Our laboratory studies flight at insect scale. We need a small tethered flying robot driven by ion wind, on which students can test take-off, hovering and attitude control. Power supplies and control stay on the bench, and only fine wires reach the craft.

It takes off from a flat table, indoors in still air, under a clear cover that keeps hands away from live parts. Climb, roll and pitch must each be commanded. Heading need not be. The craft carries its own attitude sensing, with a magnetic compass, which the bench controller reads over an I²C bus. The discharge makes ozone and, in damp air, traces of nitric acid.

Crashes are part of the work, so a fall from flying height should not end a craft's life. Our own staff assemble the craft under a microscope, with a vacuum wand and probes. Nobody will press on it with a finger. Finished craft are kept in small lidded boxes, which set the size limits.

| Target | Value |
|---|---|
| Number a year | 20 |
| Plan, over everything but the wires | at most 25 x 25 mm |
| Height, standing, without the wires | at most 8 mm |
| Mass, without the wires | at most 75 mg |
| Highest voltage at the craft | 2,150 V |
| Power at full thrust | 1.0 W |
| Flying height | at least 40 mm |
| Roll and pitch | at least 20 degrees each way |
| Attitude readings | 100 a second |
| Flat fall on a hard table | 40 mm, nothing permanently bent |
| Parts and outside work | at most 400 dollars a craft, one-off charges spread over the first year's twenty |

# The design

**How much lift there is to spend**

Everything follows from the thrust that 2,150 V and 1 W can buy. In an ion-wind thruster, thrust is about 0.8 x current x air gap / ion mobility. With a gap of 0.5 mm, a mobility of 2 cm²/Vs and an expected 0.48 mA, that is 0.8 x 0.00048 x 0.0005 / 0.0002 = 0.96 mN. I count on 0.9 mN until it is measured.

I aim for a craft of 67 mg, which weighs 0.66 mN, and allow 0.03 mN for the pull of its wires. I design for 25 degrees of tilt, to have something over the 20 asked. With the sum rounded up to 0.70 mN, it needs 0.70 / cos 25° = 0.77 mN there. The remaining 0.13 mN would carry about 12 mg at that tilt, so every piece is judged in milligrams.

Climb, roll and pitch need at least three thrusters. Three of the size I have in mind give 0.68 mN. Without the fourth the craft would be about 9 mg lighter, but at full tilt it would still need 0.66 mN, which leaves almost nothing to steer with. Three larger ones could lift enough and would save a wire, but their commands would have to be mixed unequally. I take four in a square: left against right rolls the craft, and front against back pitches it. They stand 12.2 mm apart, so each works on a lever of 6.1 mm. At full tilt the spare 0.13 mN gives 0.13 x 6.1 = 0.8 µN·m to steer with.

The frame comes to 20.2 mm across its outer rings. Stretching it to the full 25 mm would lengthen the lever to 8.5 mm, but the longer strips would add about 3.5 mg, which takes 0.04 mN at full tilt. The steering would then be 0.09 x 8.5 = 0.8 µN·m, no better than before.

**Half a millimetre of air, and a longer way round**

Each thruster has sharp live tips above an earthed mesh. A stretched wire would also make a corona, but it has to be kept taut, and its pull would bend a thin frame. Blades with tips need no tension. Three blades stand 1.5 mm apart over each mesh, with eleven tips apiece, each over a crossing of the mesh.

A wider gap gives more thrust for the same current, but it starts later and soon runs out of voltage. I settle on 0.5 mm.

The blades need insulating supports. If a straight blade sat on its posts, the way along the post to the frame would be only the tip and the gap, 1.0 mm. I make the blade a U instead. Its arms rest on the posts and its tips hang from a bar 1.6 mm lower. The way along the post becomes 2.6 mm, five times the air gap.

The posts are stock fused-silica capillary, 0.36 mm outside and 0.25 mm in the bore. The bore takes a pin on the blade, so the post is support, insulator and socket in one, with no tooling to pay for. Below the frame the same post is a foot, which leaves room for the wires to turn out. At 5.5 mm long the 24 posts weigh 13 mg. Each further millimetre would cost 2.4 mg, so I don't use the full height allowed.

**Foil**

Etched silicon would suit the mesh and tips well, and it is light and stiff. But it needs masks, wafers and etcher time, spread over only twenty craft, and it breaks in a fall. The cost aim and the falls both point to metal foil, cut from a drawing by a short-pulse micro-laser. A laser that melts its way through would destroy bars 0.03 mm wide. The beam asks for inside corners of 0.045 mm radius.

For the frame, stiffness at equal weight goes as the modulus over the density cubed. Aluminium scores 71 / 2.81³ = 3.2 and titanium 105 / 4.51³ = 1.1. So the frame is 7075-T6 aluminium, 0.04 mm thick. It has to be rolled to order, which works against the cost aim. It gets 0.1 micron of sputtered chromium on both sides, so that the earth wire's silver epoxy never lies on bare aluminium. A bath-plated micron of nickel would weigh about 2 mg.

The mesh has 12 x 12 cells at 0.5 mm and is 88% open. Rings on all four sides of each mesh let the blades stand either way. The unused ones cost about 1 mg.

The blades stand on edge, so thin foil is stiff enough in the direction that matters. They and the jumpers are 0.025 mm titanium grade 2, which bears ozone and nitric acid uncoated and does not disturb a compass. Steel would make the blades three quarters heavier, another 5 mg.

A tip tapers at 5 degrees, so an error on its flanks would change its length 23 times over. I cut the end square, 0.01 mm wide, and that cut sets the length.

**The sensor and nine wires**

The attitude sensor is an ICM-20948: nine axes, 3 x 3 mm, 22 mg, 4 mA at 1.8 V. Its bus bears 1.95 V at most. It sits on an FR4 board 6.5 x 6 mm and 0.08 mm thick, on a bed of epoxy at the centre, where it covers no mesh. A 0.3 mm board would add 0.22 x 39 x 1.85 = 16 mg, more than all the spare lift.

A jumper strip joins the three blades of each thruster, so four high-voltage lines do instead of twelve. The sensor needs four wires. The frame has its own earth, which keeps the return of a spark off the sensor's ground.

All nine are 50 AWG enamelled copper, 0.03 mm across. I estimate that they resist a tilt with up to 0.6 µN·m, against the 0.8 in hand. At 0.04 mm they would weigh 1.8 times as much and be 3.2 times as stiff, and would take more than there is. A finer high-voltage line would glow.

The five low-voltage wires leave downward as a twist, to a plug 130 mm in front. At 50 mm up the straight distance is √(130² + 50²) = 139 mm, and the lead is 150 mm long. Only the air insulates the high-voltage lines, so each hangs from its own terminal in the cover, 70 mm up, 60 to the side and 40 to the front or back. At 100 mm long they reach the landed craft, which needs 92, and never touch the table. A 470 kilohm resistor at each terminal holds a spark to 5 mA. The blades are bare and live, so opening the cover must cut the supply; cover and interlock aren't in the model.

**Building to a gap nobody can adjust**

A milled jig sets the air gap. The frame lies on its pads, and the posts drop through 0.40 mm rings onto floors 2.86 mm lower. The jig is held to ±0.01 mm and the posts are lapped to ±0.005, which with blades and foil keeps every gap within 0.025.

The blades go into the posts, then clear epoxy on rings and rims, then the jumpers. Blades have a tab for the vacuum wand, and jumpers a lobe. The board is wired aside, its wires tied down with a drop of epoxy, and glued on over the earth wire. Silver epoxy on the jumper pins takes the high-voltage lines. One bake, 3 hours at 80 °C, cures everything before the craft leaves the jig. Glued joints mean that a damaged craft is replaced rather than repaired.

**Against the brief**

- Number: 20 a year suits cutting from a drawing and assembly by hand; met.
- Plan: 20.2 x 20.2 mm, of 25 x 25; met.
- Height: 5.5 + 0.25 + 0.4 = 6.15 mm, of 8; met.
- Mass: frame 12.5, posts 13.4, blades 6.5, jumpers 1.6, sensor and board 27.8 and epoxy about 5 make 67 mg, of 75; met.
- Voltage: 2,150 V at most. At full current each resistor drops 0.00012 x 470,000 = 56 V, so the supply's full 2,210 V would leave 2,154 V at the craft, and more with less current. The bench controller therefore holds each line to 2,150 V plus the drop at the current it measures there; to be tested. I expect the corona to start by 1,700 V, which is to be tested too.
- Power: 2,150 V x 0.48 mA = 1.03 W, 3% over. The bench must hold the total to 1.0 / 2,150 = 0.465 mA, which by the thrust formula still gives 0.93 mN; the current is to be tested.
- Flying height: the wires allow 50 mm; the lift is to be tested.
- Roll and pitch: sized for 25 degrees in either alone; to be tested. The steering margin there is thin.
- Attitude: missed as it stands. The sensor is chosen for 100 readings a second, but its board has none of the three 0.1 µF capacitors that its data sheet asks for, and from the far end of 150 mm of fine wire the bench can't do their work. Their places, their tracks and the order of soldering have to be worked out before release, and the readings then tested over the fine wires. At about 0.3 mg each, the spare lift can bear them. The model still lacks these capacitors.
- Fall: I estimate 300 MPa in the frame from 50 mm, against a yield of 500; to be tested. A tilted fall lands on a few posts, and their stress has yet to be worked out.
- Cost: not costed. Foil cut without masks, stock capillary and a single bake serve it; the special foil and outside sputtering do not. Quotes for all parts and outside work, with a twentieth of the one-off charges, must be summed before release.

The weak spots are my own trade-offs, and the first three stay open. The life of titanium tips is unknown, as is that of frame, silver epoxy and enamel in ozone and acid; a long run under the cover must show both. The laser settings need a trial cut. The sensor has no protection on board, since that would add weight; if sparks harm it despite the clamp diodes at the plug, it needs its own. Only the wires steady the heading, and the frame will not bear a finger.

design.py (build123d, millimetres) builds the pieces and their assembly, and ends with product, the parts list, where each made piece names the folder of its shop programs. Its other words: bodies: what moves as one, the first standing still; joins: how the copies of a body hold; joints: a tree, each at 0 in the pose drawn; after: joints that move first; holds_by: the pair that keeps a setting, or hand, or load; cables: drawn only; order: each copy with the way it comes from, and how far; show: about six seconds of the product at work; in_place: wound, tied or threaded where it sits; yearly: how many are made in a year; spec: the ratings, loads, sizes and flows of such a product; turn: leaves its place by turning; balances: it walks, flies, swims or balances.

FILE: design.py
"""A tethered microrobot that flies on the ion wind of four corona thrusters. It is one rigid body; nothing on it moves."""

from collections import defaultdict
from math import copysign, cos, radians, sin, tan

from build123d import *


# The frame keeps the air gap. The field bows a mesh by 0.003, the board sags it by 0.004, and a flat fall from the tether's ceiling takes it to about 300 of its 500 MPa.
FRAME_T = 0.04
FRAME_GRADE = "aluminium 7075-T6"
# Once cut, it is sputtered with 0.1 micron of chromium from both sides, so that the earth wire's silver epoxy never lies on bare aluminium.
# That is done outside, like the cutting: the thinnest plating from a bath would add 2 mg
# The emitters stand on edge, so they are stiff toward the mesh however thin they are; the jumpers come from the same foil.
FOIL = 0.025
FOIL_GRADE = "titanium grade 2"
BEAM_R = 0.045  # inside corners take the radius of the laser's beam

# Thruster
GRID = 6.0
CELLS = 12
MESH_PITCH = GRID / CELLS
MESH_BAR = 0.03  # narrow, since the wind drags on it; its width
CELL = MESH_PITCH - MESH_BAR
THRUSTER_PITCH = 12.2
BLADES = 3
BLADE_PITCH = 1.5
PIN_SPAN = 7.0  # between the two pins of a blade, and between opposite rows of rings
AIR_GAP = 0.5  # from the tips to the mesh

# Post: stock gas-chromatography capillary, 0.25 x 0.36, which insulates above the frame and is a foot below it
POST_D, POST_BORE = 0.36, 0.25
POST_COAT = 0.018  # of polyimide, on 0.037 of fused silica
POST_L = 5.5
POST_L_BAND = 0.005  # plus or minus: a craft's posts are waxed into one bundle, and both ends are lapped

# Frame
BAR = 0.25  # borders of the grids, ties and cross
STRIP = 1.0
RING_D = 1.0
GLUE_PLAY = 0.04  # epoxy fills it
RING_BORE = POST_D + GLUE_PLAY
CENTRE_PAD = 2.5
CROSS = 19.8  # between the eyes at its ends
EYE_D = 0.36
EYE_BORE = 0.2

# Emitter
EMITTER_W = 7.8
YOKE_W, YOKE_R = 6.3, 0.3
UPRIGHT, SPINE, ARM = 0.45, 0.25, 0.25
DROP = 1.6  # from the rims of the posts to the roots of the tips
TAB_W, TAB_H = 1.45, 0.45  # for the vacuum wand
STUB_W, STUB_H, STUB_PITCH = 0.2, 0.07, 0.6  # on top of the tab
LOWER_PIN_L, LOWER_PIN_ROOT, LOWER_PIN_END = 1.0, POST_BORE - 0.02, 0.18  # the taper leads it in, and the root centres the blade within 0.04
UPPER_PIN_L, UPPER_PIN_ROOT, UPPER_PIN_END = 0.4, 0.25, 0.2
TIPS = CELLS - 1  # one over each crossing of the mesh
TIP_L, TIP_APEX = 0.5, 5
# The end of a tip, 0.01 x 0.025, is as slender as an etched knife edge 0.04 long; its corona is expected to start by 1,700 V.
TIP_END = 0.01  # a cut across the end sets the length, which an error on the slender flanks would change 23 times over

# Jumper
JUMPER_L, JUMPER_W = 4.0, 0.85
LOBE_D, LOBE_AT = 0.9, 0.55
SLOT_L, SLOT_W = 0.44, 0.22  # it takes a pin that stands 0.09 off its place; silver epoxy fills it

# Sensor board
BOARD_L, BOARD_W = 6.5, 6.0
BOARD_T = 0.08
SENSOR_W, SENSOR_H = 3.0, 1.0  # QFN-24, 3 x 3 mm, 0.4 mm pitch
LANDS, LAND_PITCH, LAND_W, LAND_L, LAND_H = 6, 0.4, 0.2, 0.3, 0.2  # a side's terminals, with their solder
STANDOFF = 0.05
SENSOR_AT = (0.3, 0.3)
SENSOR_CHIP, SENSOR_VOLTS, SENSOR_MILLIAMPS = "ICM-20948", 1.8, 4  # nine axes, works out its own attitude; its bus bears 1.71 to 1.95 V; its type
BOND_PAD_X, BOND_PAD_PITCH = -2.4, 0.9
BOND_PAD_L, BOND_PAD_W = 0.7, 0.6
BOND_PADS = {net: (BOND_PAD_X, (1.5 - k) * BOND_PAD_PITCH) for k, net in enumerate(("SCL", "SDA", "+1V8", "GND"))}  # their order

# Epoxy, as cured
FILLET_D, FILLET_H = 0.75, 0.22  # round each post, on its ring; it wicks through, and stands alike below
WETTING = 10  # the angle at which it runs out on the foil
BEAD_H, BEAD_DEPTH = 0.2, 0.6  # on the rim of each post; how far it runs down the bore
BED_D, BED_H = 1.3, 0.3  # under the board; its width
RELIEF_D, RELIEF_H = 1.1, 0.45  # the drop that ties the sensor's wires to a corner of the board
RELIEF_AT = (-2.6, -2.4)
BOND_W, BOND_H = 0.24, 0.5  # the drop of silver epoxy at an upper pin, which clings to both faces of the blade
BOND_L, BOND_SHIFT = 1.1, 0.25  # it is drawn along the emitter's arm, toward the upright
BOND_SAG = 0.06  # its middle lies under the jumper
EARTH_D, EARTH_H = 0.9, 0.15  # the drop on a corner of the centre pad in which the earth wire ends

# Tether
WIRE_AWG, WIRE_D = 50, 0.03  # enamelled copper, for all nine wires; a finer high-voltage line would glow
STRANDS = len(BOND_PADS) + 1  # the sensor's four and the frame's earth
WIRE_ARCH, WIRE_STEP = 0.6, 0.1  # over the board, and from wire to wire
WIRE_DROPS = {"SCL": -2.2, "SDA": -2.05, "+1V8": -0.45, "GND": -0.3}  # where each passes the frame
TWIST_AT, TWIST_L = Vector(-1.1, -3.6, 0.7), 0.6  # where they meet under the craft, and their first tight turns
BIGHT_AT = Vector(-1.2, -3.9, 2.9)  # where they turn toward the table
TETHER_D, TETHER_L = 3 * WIRE_D, 4.0  # their first length on the table; the rest of it is left out
TETHER_RUN = 150  # to its plug, which is fixed to the table 130 in front of the craft
TETHER_AT, TETHER_HEADING = Vector(-3.0, -6.0, TETHER_D / 2), 75  # it lies toward the front

# High-voltage lines, which only the air insulates. Each hangs from a terminal of its own in the cover, 70 up, 60 to the side and 40 to the front or back.
# At 100 long they never reach the table, and every pull on them is up and outward, away from the frame and the tether
LINE_LAID = 0.4  # its stripped end lies on the jumper, lengthwise in the silver epoxy
LINE_BEND_R = 0.15  # it is bent up before it is laid
LINE_RISE = Vector(1, 0.5, 1)  # the way in which a line leaves its jumper
LINE_END = Vector(24, 13, 26)  # its run from here to the terminal is left out

# Assembly jig, which is not flown: the frame lies on its pads, and the posts stand on the floors of its holes
JIG_W, JIG_H = 30, 8
JIG_HOLE_D, JIG_HOLE_DEPTH = 0.4, 2.0
JIG_PAD = 6.1  # under a mesh and the edge of its border, clear of the rings' epoxy
JIG_BAND = 0.01  # plus or minus, from the pads to each floor. With posts, blades and foil, every air gap is within 0.025

# Heights over the feet
FRAME_TOP = POST_L - DROP - TIP_L - AIR_GAP
FRAME_Z = FRAME_TOP - FRAME_T
JUMPER_Z = POST_L + ARM
BOARD_Z = FRAME_TOP + BED_H
BOARD_TOP = BOARD_Z + BOARD_T

HOVER = 8.2  # height of the frame's centre
LANDED = FRAME_TOP - HOVER
ROLL = 17
MOST_TILT = 25  # in roll and in pitch
CEILING = 50  # what the tether allows
POSE = Pos(0, 0, HOVER) * Rot(0, -ROLL, 0) * Pos(0, 0, -FRAME_TOP)
UP = [-sin(radians(ROLL)), 0, cos(radians(ROLL))]
RIGHT = [cos(radians(ROLL)), 0, sin(radians(ROLL))]

# Places on the craft. All twelve blades run from front to back, and the jumpers sit on the inner rows of posts, lobe to lobe.
THRUSTERS = [(side * THRUSTER_PITCH / 2, end * THRUSTER_PITCH / 2) for side in (-1, 1) for end in (-1, 1)]
BLADE_STEPS = [(k - (BLADES - 1) / 2) * BLADE_PITCH for k in range(BLADES)]
BLADE_PLACES = [(x + step, y) for x, y in THRUSTERS for step in BLADE_STEPS]
POST_PLACES = [(x, y + end * PIN_SPAN / 2) for x, y in BLADE_PLACES for end in (-1, 1)]
JUMPER_Y = (THRUSTER_PITCH - PIN_SPAN) / 2
JUMPER_PLACES = [Pos(x, 0, JUMPER_Z) * Rot(0, 0, 180 if y > 0 else 0) * Pos(0, -JUMPER_Y) for x, y in THRUSTERS]
EARTH_AT = Vector((EARTH_D - CENTRE_PAD) / 2, (EARTH_D - CENTRE_PAD) / 2, FRAME_TOP)

STANDING = (Align.CENTER, Align.MIN)
HANGING = (Align.CENTER, Align.MAX)


def inside_corners(face):
    """The corners at which the metal turns inward."""
    ways = defaultdict(Vector)
    for edge in face.edges():
        for corner in edge.vertices():
            ways[corner] += edge % 0 if (edge @ 0 - corner.center()).length < 1e-6 else -(edge % 1)
    return [corner for corner, between in ways.items() if not face.is_inside(corner.center() + between * 0.002)]


def tapered(root, end, length):
    """The corners of a pin that stands on its root; with a negative length it hangs."""
    corners = [(-root / 2, 0), (root / 2, 0), (end / 2, length), (-end / 2, length)]
    return corners if length > 0 else corners[::-1]


def make_frame():
    """The earthed electrode and the whole structure. Each grid has rings on all four sides, so that its blades can stand either way."""
    with BuildSketch() as collector:
        Rectangle(GRID + 2 * BAR, GRID + 2 * BAR)
        with PolarLocations(PIN_SPAN / 2, 4):
            Rectangle(RING_D, RING_D)
            with GridLocations(0, 2 * BLADE_PITCH, 1, 2):
                Circle(RING_D / 2)
    with BuildPart() as frame:
        with BuildSketch() as plan:
            with Locations(THRUSTERS):
                add(collector.sketch)
            # A strip and two ties across each bay
            with PolarLocations(THRUSTER_PITCH / 2, 4):
                Rectangle(STRIP, THRUSTER_PITCH - GRID)
                with GridLocations(GRID + BAR, 0, 2, 1):
                    Rectangle(BAR, THRUSTER_PITCH - GRID)
            # The cross that carries the board
            Rectangle(CROSS, BAR)
            Rectangle(BAR, CROSS)
            Rectangle(CENTRE_PAD, CENTRE_PAD)
            with PolarLocations(CROSS / 2, 4):
                Circle(EYE_D / 2)
            fillet(inside_corners(plan.face()), BEAM_R)
            # Eyes, ring bores and meshes
            with PolarLocations(CROSS / 2, 4):
                Circle(EYE_BORE / 2, mode=Mode.SUBTRACT)
            with Locations(THRUSTERS):
                with PolarLocations(PIN_SPAN / 2, 4), GridLocations(0, BLADE_PITCH, 1, BLADES):
                    Circle(RING_BORE / 2, mode=Mode.SUBTRACT)
                with GridLocations(MESH_PITCH, MESH_PITCH, CELLS, CELLS):
                    RectangleRounded(CELL, CELL, BEAM_R, mode=Mode.SUBTRACT)
        extrude(amount=FRAME_T, clean=False)
    return frame.part


def make_emitter():
    """A blade, lying flat, with y = 0 where its arms rest on the posts. The U keeps the air gap short and the path along the posts long."""
    tip_root = TIP_END + 2 * TIP_L * tan(radians(TIP_APEX / 2))
    with BuildPart() as emitter:
        with BuildSketch() as blade:
            Rectangle(YOKE_W, DROP, align=HANGING)
            fillet(blade.vertices().group_by(Axis.Y)[0], YOKE_R)
            Rectangle(EMITTER_W, ARM, align=STANDING)
            with Locations((0, SPINE - DROP)):
                Rectangle(YOKE_W - 2 * UPRIGHT, DROP + ARM, align=STANDING, mode=Mode.SUBTRACT)
                Rectangle(TAB_W, TAB_H, align=STANDING)
                with Locations((0, TAB_H)), GridLocations(STUB_PITCH, 0, 2, 1):
                    Rectangle(STUB_W, STUB_H, align=STANDING)
            with GridLocations(PIN_SPAN, 0, 2, 1):
                with Locations((0, ARM)):
                    Polygon(tapered(UPPER_PIN_ROOT, UPPER_PIN_END, UPPER_PIN_L), align=None)
            with Locations((0, -DROP)), GridLocations(MESH_PITCH, 0, TIPS, 1):
                Polygon(tapered(tip_root, TIP_END, -TIP_L), align=None)
            fillet(inside_corners(blade.face()), BEAM_R)
            # Lower pins, relieved at the root so that the arm lies flat on the post's rim
            with GridLocations(PIN_SPAN, 0, 2, 1):
                Polygon(tapered(LOWER_PIN_ROOT, LOWER_PIN_END, -LOWER_PIN_L), align=None)
                with Locations((0, -BEAM_R)), GridLocations(LOWER_PIN_ROOT, 0, 2, 1):
                    Circle(BEAM_R, mode=Mode.SUBTRACT)
        extrude(amount=FOIL)
    return emitter.part


def make_jumper():
    """Ties the three blades of a thruster together and joins them electrically. The vacuum wand holds it by the lobe."""
    with BuildPart() as jumper:
        with BuildSketch() as plan:
            Rectangle(JUMPER_L, JUMPER_W)
            with Locations((0, LOBE_AT)):
                Circle(LOBE_D / 2)
            fillet(inside_corners(plan.face()), BEAM_R)
            with GridLocations(BLADE_PITCH, 0, BLADES, 1):
                SlotOverall(SLOT_L, SLOT_W, rotation=90, mode=Mode.SUBTRACT)
        extrude(amount=FOIL)
    return jumper.part


def make_sensor_board():
    with BuildPart() as board:
        with BuildSketch():
            Rectangle(BOARD_L, BOARD_W)
        extrude(amount=BOARD_T)
    return board.part


def make_post():
    with BuildPart() as post:
        with BuildSketch():
            Circle(POST_D / 2)
            Circle(POST_BORE / 2, mode=Mode.SUBTRACT)
        extrude(amount=POST_L)
    return post.part


def make_inertial_sensor():
    with BuildPart() as sensor:
        with BuildSketch(Plane.XY.offset(STANDOFF)):
            Rectangle(SENSOR_W, SENSOR_W)
        extrude(amount=SENSOR_H)
        with BuildSketch():
            with PolarLocations(SENSOR_W / 2, 4), GridLocations(0, LAND_PITCH, 1, LANDS):
                Rectangle(LAND_L, LAND_W)
        extrude(amount=LAND_H)
    return sensor.part


def make_ring_epoxy():
    """The epoxy between a post and its ring, with z = 0 in the middle of the frame."""
    edge, crest = (FILLET_D / 2, FRAME_T / 2), (POST_D / 2, FRAME_T / 2 + FILLET_H)
    with BuildPart() as meniscus:
        with BuildSketch(Plane.XZ):
            with BuildLine():
                Polyline(crest, (POST_D / 2, 0))
                Polyline((RING_BORE / 2, 0), (RING_BORE / 2, FRAME_T / 2), edge)
                TangentArc(edge, crest, tangent=(-1, tan(radians(WETTING))))
                mirror(about=Plane.XZ)
            make_face()
        revolve(axis=Axis.Z)
    return meniscus.part


def make_board_epoxy():
    """The epoxy that holds the board on the centre pad, clear of the ties."""
    with BuildPart() as bed:
        with BuildSketch():
            Circle(BED_D / 2)
        extrude(amount=BED_H)
    return bed.part


def dome(d, height):
    """A drop on z = 0."""
    with BuildPart() as drop:
        with BuildSketch(Plane.XZ):
            with BuildLine():
                Polyline((0, height), (0, 0), (d / 2, 0))
                TangentArc((0, height), (d / 2, 0), tangent=(1, 0))
            make_face()
        revolve(axis=Axis.Z)
    return drop.part


def make_earth_epoxy():
    return dome(EARTH_D, EARTH_H)


def make_strain_relief_epoxy():
    """The four wires of the sensor lie side by side in it, so that their solder joints take no pull."""
    drop = dome(RELIEF_D, RELIEF_H)
    with BuildPart() as relief:
        add(drop)
        with BuildSketch(Plane.XZ), Locations((0, WIRE_STEP)), GridLocations(WIRE_STEP, 0, len(BOND_PADS), 1):
            Circle(WIRE_D / 2)
        extrude(amount=RELIEF_D, both=True, mode=Mode.SUBTRACT)
    return relief.part


def blade_on_post():
    """An emitter, upright, with the origin on the rim of its back post."""
    return Pos(-FOIL / 2, -PIN_SPAN / 2) * Location(Plane.YZ) * make_emitter()


def bead():
    """The outline of the epoxy at a post's mouth, with z = 0 on the rim."""
    with BuildPart() as drop:
        with BuildSketch(Plane.XZ):
            with BuildLine():
                Polyline((0, BEAD_H), (0, -BEAD_DEPTH), (POST_BORE / 2, -BEAD_DEPTH), (POST_BORE / 2, 0), (POST_D / 2, 0))
                TangentArc((0, BEAD_H), (POST_D / 2, 0), tangent=(1, 0))
            make_face()
        revolve(axis=Axis.Z)
    return drop.part


def make_rim_epoxy():
    """Holds a lower pin in its post. It wets the rim and both faces of the arm, and closes through the reliefs of the pin."""
    drop, emitter = bead(), blade_on_post()
    with BuildPart() as bond:
        add(drop)
        add(emitter, mode=Mode.SUBTRACT)
    return bond.part


def make_pin_epoxy():
    """A drop of silver epoxy round an upper pin, with z = 0 under the jumper. It runs through the slot and wets the arm below."""
    with BuildPart() as drop:
        Sphere(0.5, rotation=(90, 0, 0))
        scale(by=(BOND_W, BOND_L, BOND_H))
    others = [make_jumper(), *(Pos(0, 0, -ARM) * other for other in (blade_on_post(), bead(), Pos(0, 0, -POST_L) * make_post()))]
    with BuildPart() as bond:
        with Locations((0, -BOND_SHIFT, -BOND_SAG)):
            add(drop)
        add(others, mode=Mode.SUBTRACT)
    return bond.part


def make_tether():
    with BuildPart() as tether:
        with BuildSketch(Plane.YZ):
            Circle(TETHER_D / 2)
        extrude(amount=-TETHER_L)
    return tether.part


def make_tether_twist():
    with BuildPart() as twist:
        with BuildSketch():
            Circle(TETHER_D / 2)
        extrude(amount=-TWIST_L)
    return twist.part


def make_jig():
    """The tool that sets the air gap, with z = 0 on the floors of its holes. A fifth pad bears the frame's centre while the board goes on."""
    with BuildPart() as jig:
        with BuildSketch(Plane.XY.offset(FRAME_Z - JIG_H)):
            Rectangle(JIG_W, JIG_W)
        extrude(amount=JIG_H - FRAME_Z + JIG_HOLE_DEPTH)
        with BuildSketch(Plane.XY.offset(JIG_HOLE_DEPTH)):
            with Locations(THRUSTERS):
                Rectangle(JIG_PAD, JIG_PAD)
            Rectangle(CENTRE_PAD, CENTRE_PAD)
        extrude(amount=FRAME_Z - JIG_HOLE_DEPTH)
        with Locations(Plane.XY.offset(JIG_HOLE_DEPTH)), Locations(POST_PLACES):
            Hole(JIG_HOLE_D / 2, JIG_HOLE_DEPTH)
    return jig.part


if __name__ == "__main__":
    post, emitter, jumper = make_post(), make_emitter(), make_jumper()
    ring_epoxy, rim_epoxy, pin_epoxy = make_ring_epoxy(), make_rim_epoxy(), make_pin_epoxy()
    assembly = Compound(children=[
        POSE * Pos(0, 0, FRAME_Z) * make_frame(),  # Frame-1
        *[POSE * Pos(x, y, 0) * post for x, y in POST_PLACES],  # Post
        *[POSE * Pos(x, y, FRAME_Z + FRAME_T / 2) * ring_epoxy for x, y in POST_PLACES],  # Ring epoxy
        *[POSE * Pos(x - FOIL / 2, y, POST_L) * Location(Plane.YZ) * emitter for x, y in BLADE_PLACES],  # Emitter
        *[POSE * Pos(x, y, POST_L) * rim_epoxy for x, y in POST_PLACES],  # Rim epoxy
        *[POSE * place * jumper for place in JUMPER_PLACES],  # Jumper
        *[POSE * Pos(step, 0) * place * pin_epoxy for place in JUMPER_PLACES for step in BLADE_STEPS],  # Pin epoxy
        POSE * Pos(EARTH_AT) * make_earth_epoxy(),  # Earth epoxy-1
        POSE * Pos(0, 0, FRAME_TOP) * make_board_epoxy(),  # Board epoxy-1
        POSE * Pos(0, 0, BOARD_Z) * make_sensor_board(),  # Sensor board-1
        POSE * Pos(*SENSOR_AT, BOARD_TOP) * make_inertial_sensor(),  # Inertial sensor-1
        POSE * Pos(*RELIEF_AT, BOARD_TOP) * make_strain_relief_epoxy(),  # Strain relief epoxy-1
        POSE * Pos(TWIST_AT) * make_tether_twist(),  # Tether twist-1
        Pos(TETHER_AT) * Rot(0, 0, TETHER_HEADING) * make_tether(),  # Tether-1
    ])


def copies(piece, places):
    return [f"{piece}-{k + 1}" for k in range(len(places))]


def on_craft(point, way):
    """A cable's point and direction, given as on the level craft."""
    at = (POSE * Pos(point)).position
    return ["craft", list(at), list((POSE * Pos(Vector(point) + Vector(way).normalized())).position - at)]


def on_bench(point, way):
    return ["bench", list(point), list(Vector(way).normalized())]


def hanging(strand):
    """A wire's way from under the frame, through the twist that the five make together, to the table."""
    turn = radians(360 / STRANDS * strand)
    across, along = cos(turn) * WIRE_D, sin(turn) * WIRE_D
    end, way = TETHER_AT + Vector(0, along, across).rotate(Axis.Z, TETHER_HEADING), Vector(-1, 0).rotate(Axis.Z, TETHER_HEADING)
    twist = [["twist", *on_craft(TWIST_AT + Vector(across, along, -down), (0, 0, -1))[1:]] for down in (0, TWIST_L)]
    return [*twist, on_bench(BIGHT_AT + Vector(-along, across), (-0.7, -0.2, -1)), on_bench(end, way)]


def sensor_wire(strand, net):
    """From its pad, through the strain relief, over the board's front edge and down through the front bay. The wires from the rear pads arch highest."""
    (x, y), drop = BOND_PADS[net], WIRE_DROPS[net]
    lane = Vector(RELIEF_AT[0] + (strand - 1.5) * WIRE_STEP, RELIEF_AT[1], BOARD_TOP + WIRE_STEP)
    entry, leave = (lane + Vector(0, end * RELIEF_D / 2) for end in (1, -1))
    crown = (lane.X, (y + entry.Y) / 2, BOARD_TOP + WIRE_ARCH - 1.5 * strand * WIRE_STEP)
    return [on_craft((x, y, BOARD_TOP + WIRE_D / 2), (0, -1, 0.6)), on_craft(crown, (0, -1, 0)), on_craft(entry, (0, -1, 0)), on_craft(leave, (0, -1, 0)),
            on_craft((drop, TWIST_AT.Y - 0.2, FRAME_TOP + 0.1), (0.2, 0, -1)), *hanging(strand)]


def earth_wire():
    """From its drop, over the edge of the centre pad and down between the pad and the front tie."""
    start = EARTH_AT + Vector(0, 0, EARTH_H / 2)
    return [on_craft(start, (0, -1, 0)), on_craft(start + Vector(0.1, -1.1, -0.5), (0, -0.7, -1)), *hanging(STRANDS - 1)]


def line(x, y):
    """High voltage for the thruster at x, y: along the silver epoxy of its middle pin, then up and outward over its own blades."""
    def outward(way):
        return Vector(copysign(way.X, x), copysign(way.Y, y), way.Z)

    along, rise = outward(Vector(0, 1)), outward(LINE_RISE).normalized()
    start = Vector(x + copysign(FOIL / 2 + WIRE_D, x), copysign(JUMPER_Y, y), JUMPER_Z + FOIL + WIRE_D)
    laid = start + along * LINE_LAID
    bent = laid + (along + rise) * LINE_BEND_R * tan(radians(along.get_angle(rise) / 2))
    return [on_craft(start, along), on_craft(laid, along), on_craft(bent, rise), on_bench(outward(LINE_END), rise)]


POSTS, RING_DROPS, RIM_DROPS = (copies(piece, POST_PLACES) for piece in ("Post", "Ring epoxy", "Rim epoxy"))
EMITTERS, PIN_DROPS = copies("Emitter", BLADE_PLACES), copies("Pin epoxy", BLADE_PLACES)
JUMPERS = copies("Jumper", JUMPER_PLACES)
# Light tacks the clear epoxy where it shows; the oven cures what lies in the posts and under the board.
CLEAR_EPOXY, SILVER_EPOXY = "UV- and heat-curing epoxy resin", "silver-filled conductive epoxy resin"
TITANIUM, AMBER, EPOXY, ENAMEL = "dark grey titanium", "#cdb446 plastic", "#8a7c40 plastic", "#8c5a58 plastic"

product = {
    "name": "Tethered ion-wind flying microrobot",
    "yearly": 20,  # a laboratory's prototypes; their number
    "pieces": {
        "Frame": {"folder": "frame", "material": FRAME_GRADE, "finish": "dark grey chrome"},
        "Emitter": {"folder": "emitter", "material": FOIL_GRADE, "finish": TITANIUM},
        "Jumper": {"folder": "jumper", "material": FOIL_GRADE, "finish": TITANIUM},
        "Sensor board": {"folder": "sensor_board", "material": "FR4", "finish": "#c8861a plastic"},
        "Inertial sensor": {"bought": f"{SENSOR_CHIP} nine-axis inertial sensor, QFN-24, {SENSOR_VOLTS} V {SENSOR_MILLIAMPS} mA", "grams": 0.022, "finish": "black plastic"},
        "Post": {"bought": f"polyimide-coated fused-silica capillary {POST_D} x {POST_BORE}, coat {POST_COAT}, cut and lapped to {POST_L} +/- {POST_L_BAND}",
                 "material": "glass", "grams": 0.00056, "finish": AMBER},
        "Ring epoxy": {"bought": f"{CLEAR_EPOXY}, 0.03 microlitre", "material": "resin", "finish": EPOXY},
        "Rim epoxy": {"bought": f"{CLEAR_EPOXY}, 0.04 microlitre", "material": "resin", "finish": EPOXY},
        "Board epoxy": {"bought": f"{CLEAR_EPOXY}, 0.4 microlitre", "material": "resin", "finish": EPOXY},
        "Strain relief epoxy": {"bought": f"{CLEAR_EPOXY}, 0.25 microlitre", "material": "resin", "finish": EPOXY},
        "Pin epoxy": {"bought": f"{SILVER_EPOXY}, 0.05 microlitre", "material": "resin", "grams": 0.00015, "finish": "silver"},
        "Earth epoxy": {"bought": f"{SILVER_EPOXY}, 0.05 microlitre", "material": "resin", "grams": 0.00015, "finish": "silver"},
        "Tether twist": {"bought": f"{STRANDS} x {WIRE_AWG} AWG enamelled copper wire, twisted", "material": "copper", "finish": ENAMEL},
        "Tether": {"bought": f"twisted lead to the bench supply, {STRANDS} x {WIRE_AWG} AWG enamelled copper wire, {TETHER_RUN} long", "material": "copper", "finish": ENAMEL},
    },
    "bodies": {"bench": ["Tether-1"], "twist": ["Tether twist-1"],
               "craft": ["Frame-1", *POSTS, *RING_DROPS, *EMITTERS, *RIM_DROPS, *JUMPERS, *PIN_DROPS, "Board epoxy-1", "Sensor board-1", "Inertial sensor-1",
                         "Earth epoxy-1", "Strain relief epoxy-1"]},
    "joins": [*([drop, other, "glue"] for drop, post in zip(RING_DROPS, POSTS) for other in (post, "Frame-1")),
              *([drop, other, "glue"] for k, drop in enumerate(RIM_DROPS) for other in (POSTS[k], EMITTERS[k // 2])),
              *([drop, other, "glue"] for k, drop in enumerate(PIN_DROPS) for other in (JUMPERS[k // BLADES], EMITTERS[k])),
              ["Board epoxy-1", "Frame-1", "glue"], ["Board epoxy-1", "Sensor board-1", "glue"], ["Earth epoxy-1", "Frame-1", "glue"],
              ["Strain relief epoxy-1", "Sensor board-1", "glue"], ["Inertial sensor-1", "Sensor board-1", "solder"]],
    # The craft has no joint, guide or stop, and no drive with a moving part. It flies free between the table and the end of its tether, and the "load" that holds it is the air.
    # It climbs (slide) when all four thrusters rise, rolls (turn) when left and right differ, and pitches when front and back differ. A full tilt needs over 4 mm under the feet.
    # Its drift, which follows the tilt, and its yaw, which only the wires steady, are left out
    "joints": [{"name": "flight", "type": "turn-slide", "on": "bench", "moves": "twist", "at": [0, 0, HOVER], "axis": [0, 0, 1], "about": [0, 1, 0],
                "range": {"slide": [LANDED, CEILING - HOVER], "turn": [ROLL - MOST_TILT, ROLL + MOST_TILT]}, "after": {"flight.turn": ROLL}, "holds_by": "load"},
               {"name": "pitch", "type": "hinge", "on": "twist", "moves": "craft", "at": [0, 0, HOVER], "axis": RIGHT,
                "range": [-MOST_TILT, MOST_TILT], "after": {"flight.turn": ROLL}, "holds_by": "load"}],
    "balances": True,
    # Thrust = 0.8 x current x gap / ion mobility (2 cm2/Vs): 0.67 mN at 2,000 V and 0.335 mA. The most is 0.9 mN, at 2,150 V and 0.48 mA.
    # The craft weighs 0.66 mN and lifts off at 2,000 V. With the 0.03 mN of its wires it hovers at 2,020 V.
    # At full tilt it needs 0.77 mN, which leaves 0.8 uN m to steer with; the wires take 0.6 at most.
    # Its blades are bare and live, so it is flown under a cover.
    # Rails, all from the bench, whose supply has the current trip (0.15 mA a line), the bleed resistors, the cover's interlock and the stop button; that supply is left out
    #   four high-voltage channels, each 0 to 2,210 V, 0.12 mA, and trimmed to its own thruster's gaps: 470 kilohm at the terminal > line > jumper > three emitters, at 2,150 V at most
    #     front left Jumper-1, back left Jumper-2, front right Jumper-3, back right Jumper-4
    #     The resistor holds a spark to 5 mA and to the 5 microjoules stored in line and blades; the last 0.05 of a tip takes 90 to melt.
    #   their return, 0.48 mA: tips > ions across the gap > meshes of Frame-1 > earth wire > tether > earth, by a pin of its own
    #   1.8 V, 4 mA: tether > pads +1V8 and GND > inertial sensor, whose attitude comes back on SCL and SDA at 100 Hz; pull-ups, level shifter and clamp diodes are at the plug
    #     The plug gives 1.85 V, of which the 10 ohm of the two wires take 0.04.
    "cables": [{"d": WIRE_D, "finish": ENAMEL, "through": way}
               for way in (*(sensor_wire(strand, net) for strand, net in enumerate(BOND_PADS)), earth_wire(), *(line(x, y) for x, y in THRUSTERS))],
    # All is done from above, in the jig. The frame lies on its pads, and each post drops through its ring onto the floor of its hole.
    "order": [{"put": ["Frame-1"]},
              {"put": POSTS, "from": UP, "travel": 4},
              {"put": EMITTERS, "from": UP, "travel": 4},
              {"put": [*RING_DROPS, *RIM_DROPS], "in_place": "poured"},
              {"put": JUMPERS, "from": UP, "travel": 2},
              # The sensor's four wires are soldered and tied down aside, with the board flat on the bench.
              {"group": "sensor", "steps": [{"put": ["Sensor board-1"]}, {"put": ["Inertial sensor-1"], "from": UP, "travel": 3},
                                            {"put": ["Strain relief epoxy-1"], "in_place": "poured"}]},
              # The earth wire is laid in its wet drop. The five wires are led down through the frame and out between the jig's front pads, twisted, and given their plug.
              {"put": ["Earth epoxy-1"], "in_place": "poured"},
              {"put": ["Board epoxy-1"], "in_place": "poured"},
              {"put": ["@sensor"], "from": UP, "travel": 5},
              {"put": ["Tether twist-1"], "in_place": "wound"},
              {"put": ["Tether-1"], "from": [0, -1, 0], "travel": 10},
              # The stripped end of each high-voltage line is laid along the wet drop of its middle pin. One bake of 3 hours at 80 C cures all the epoxy; only then does the craft leave the jig.
              {"put": PIN_DROPS, "in_place": "poured"}],
    "show": [{"move": {"flight.slide": LANDED, "flight.turn": ROLL}, "seconds": 1},
             {"move": {"flight.slide": HOVER}, "seconds": 1},
             {"move": {"pitch": MOST_TILT}, "seconds": 0.7},
             {"move": {"pitch": -MOST_TILT}, "seconds": 1},
             {"move": {"pitch": 0, "flight.turn": ROLL + MOST_TILT}, "seconds": 1},
             {"move": {"flight.turn": ROLL - MOST_TILT, "flight.slide": HOVER / 2}, "seconds": 1},
             {"move": {"flight.turn": 0, "flight.slide": 0}, "seconds": 0.7}],
    # Volts and watts are at full thrust.
    "spec": {"grams": 0.067, "size": [None, 20, None], "volts": 2150, "watts": 1.0},
}
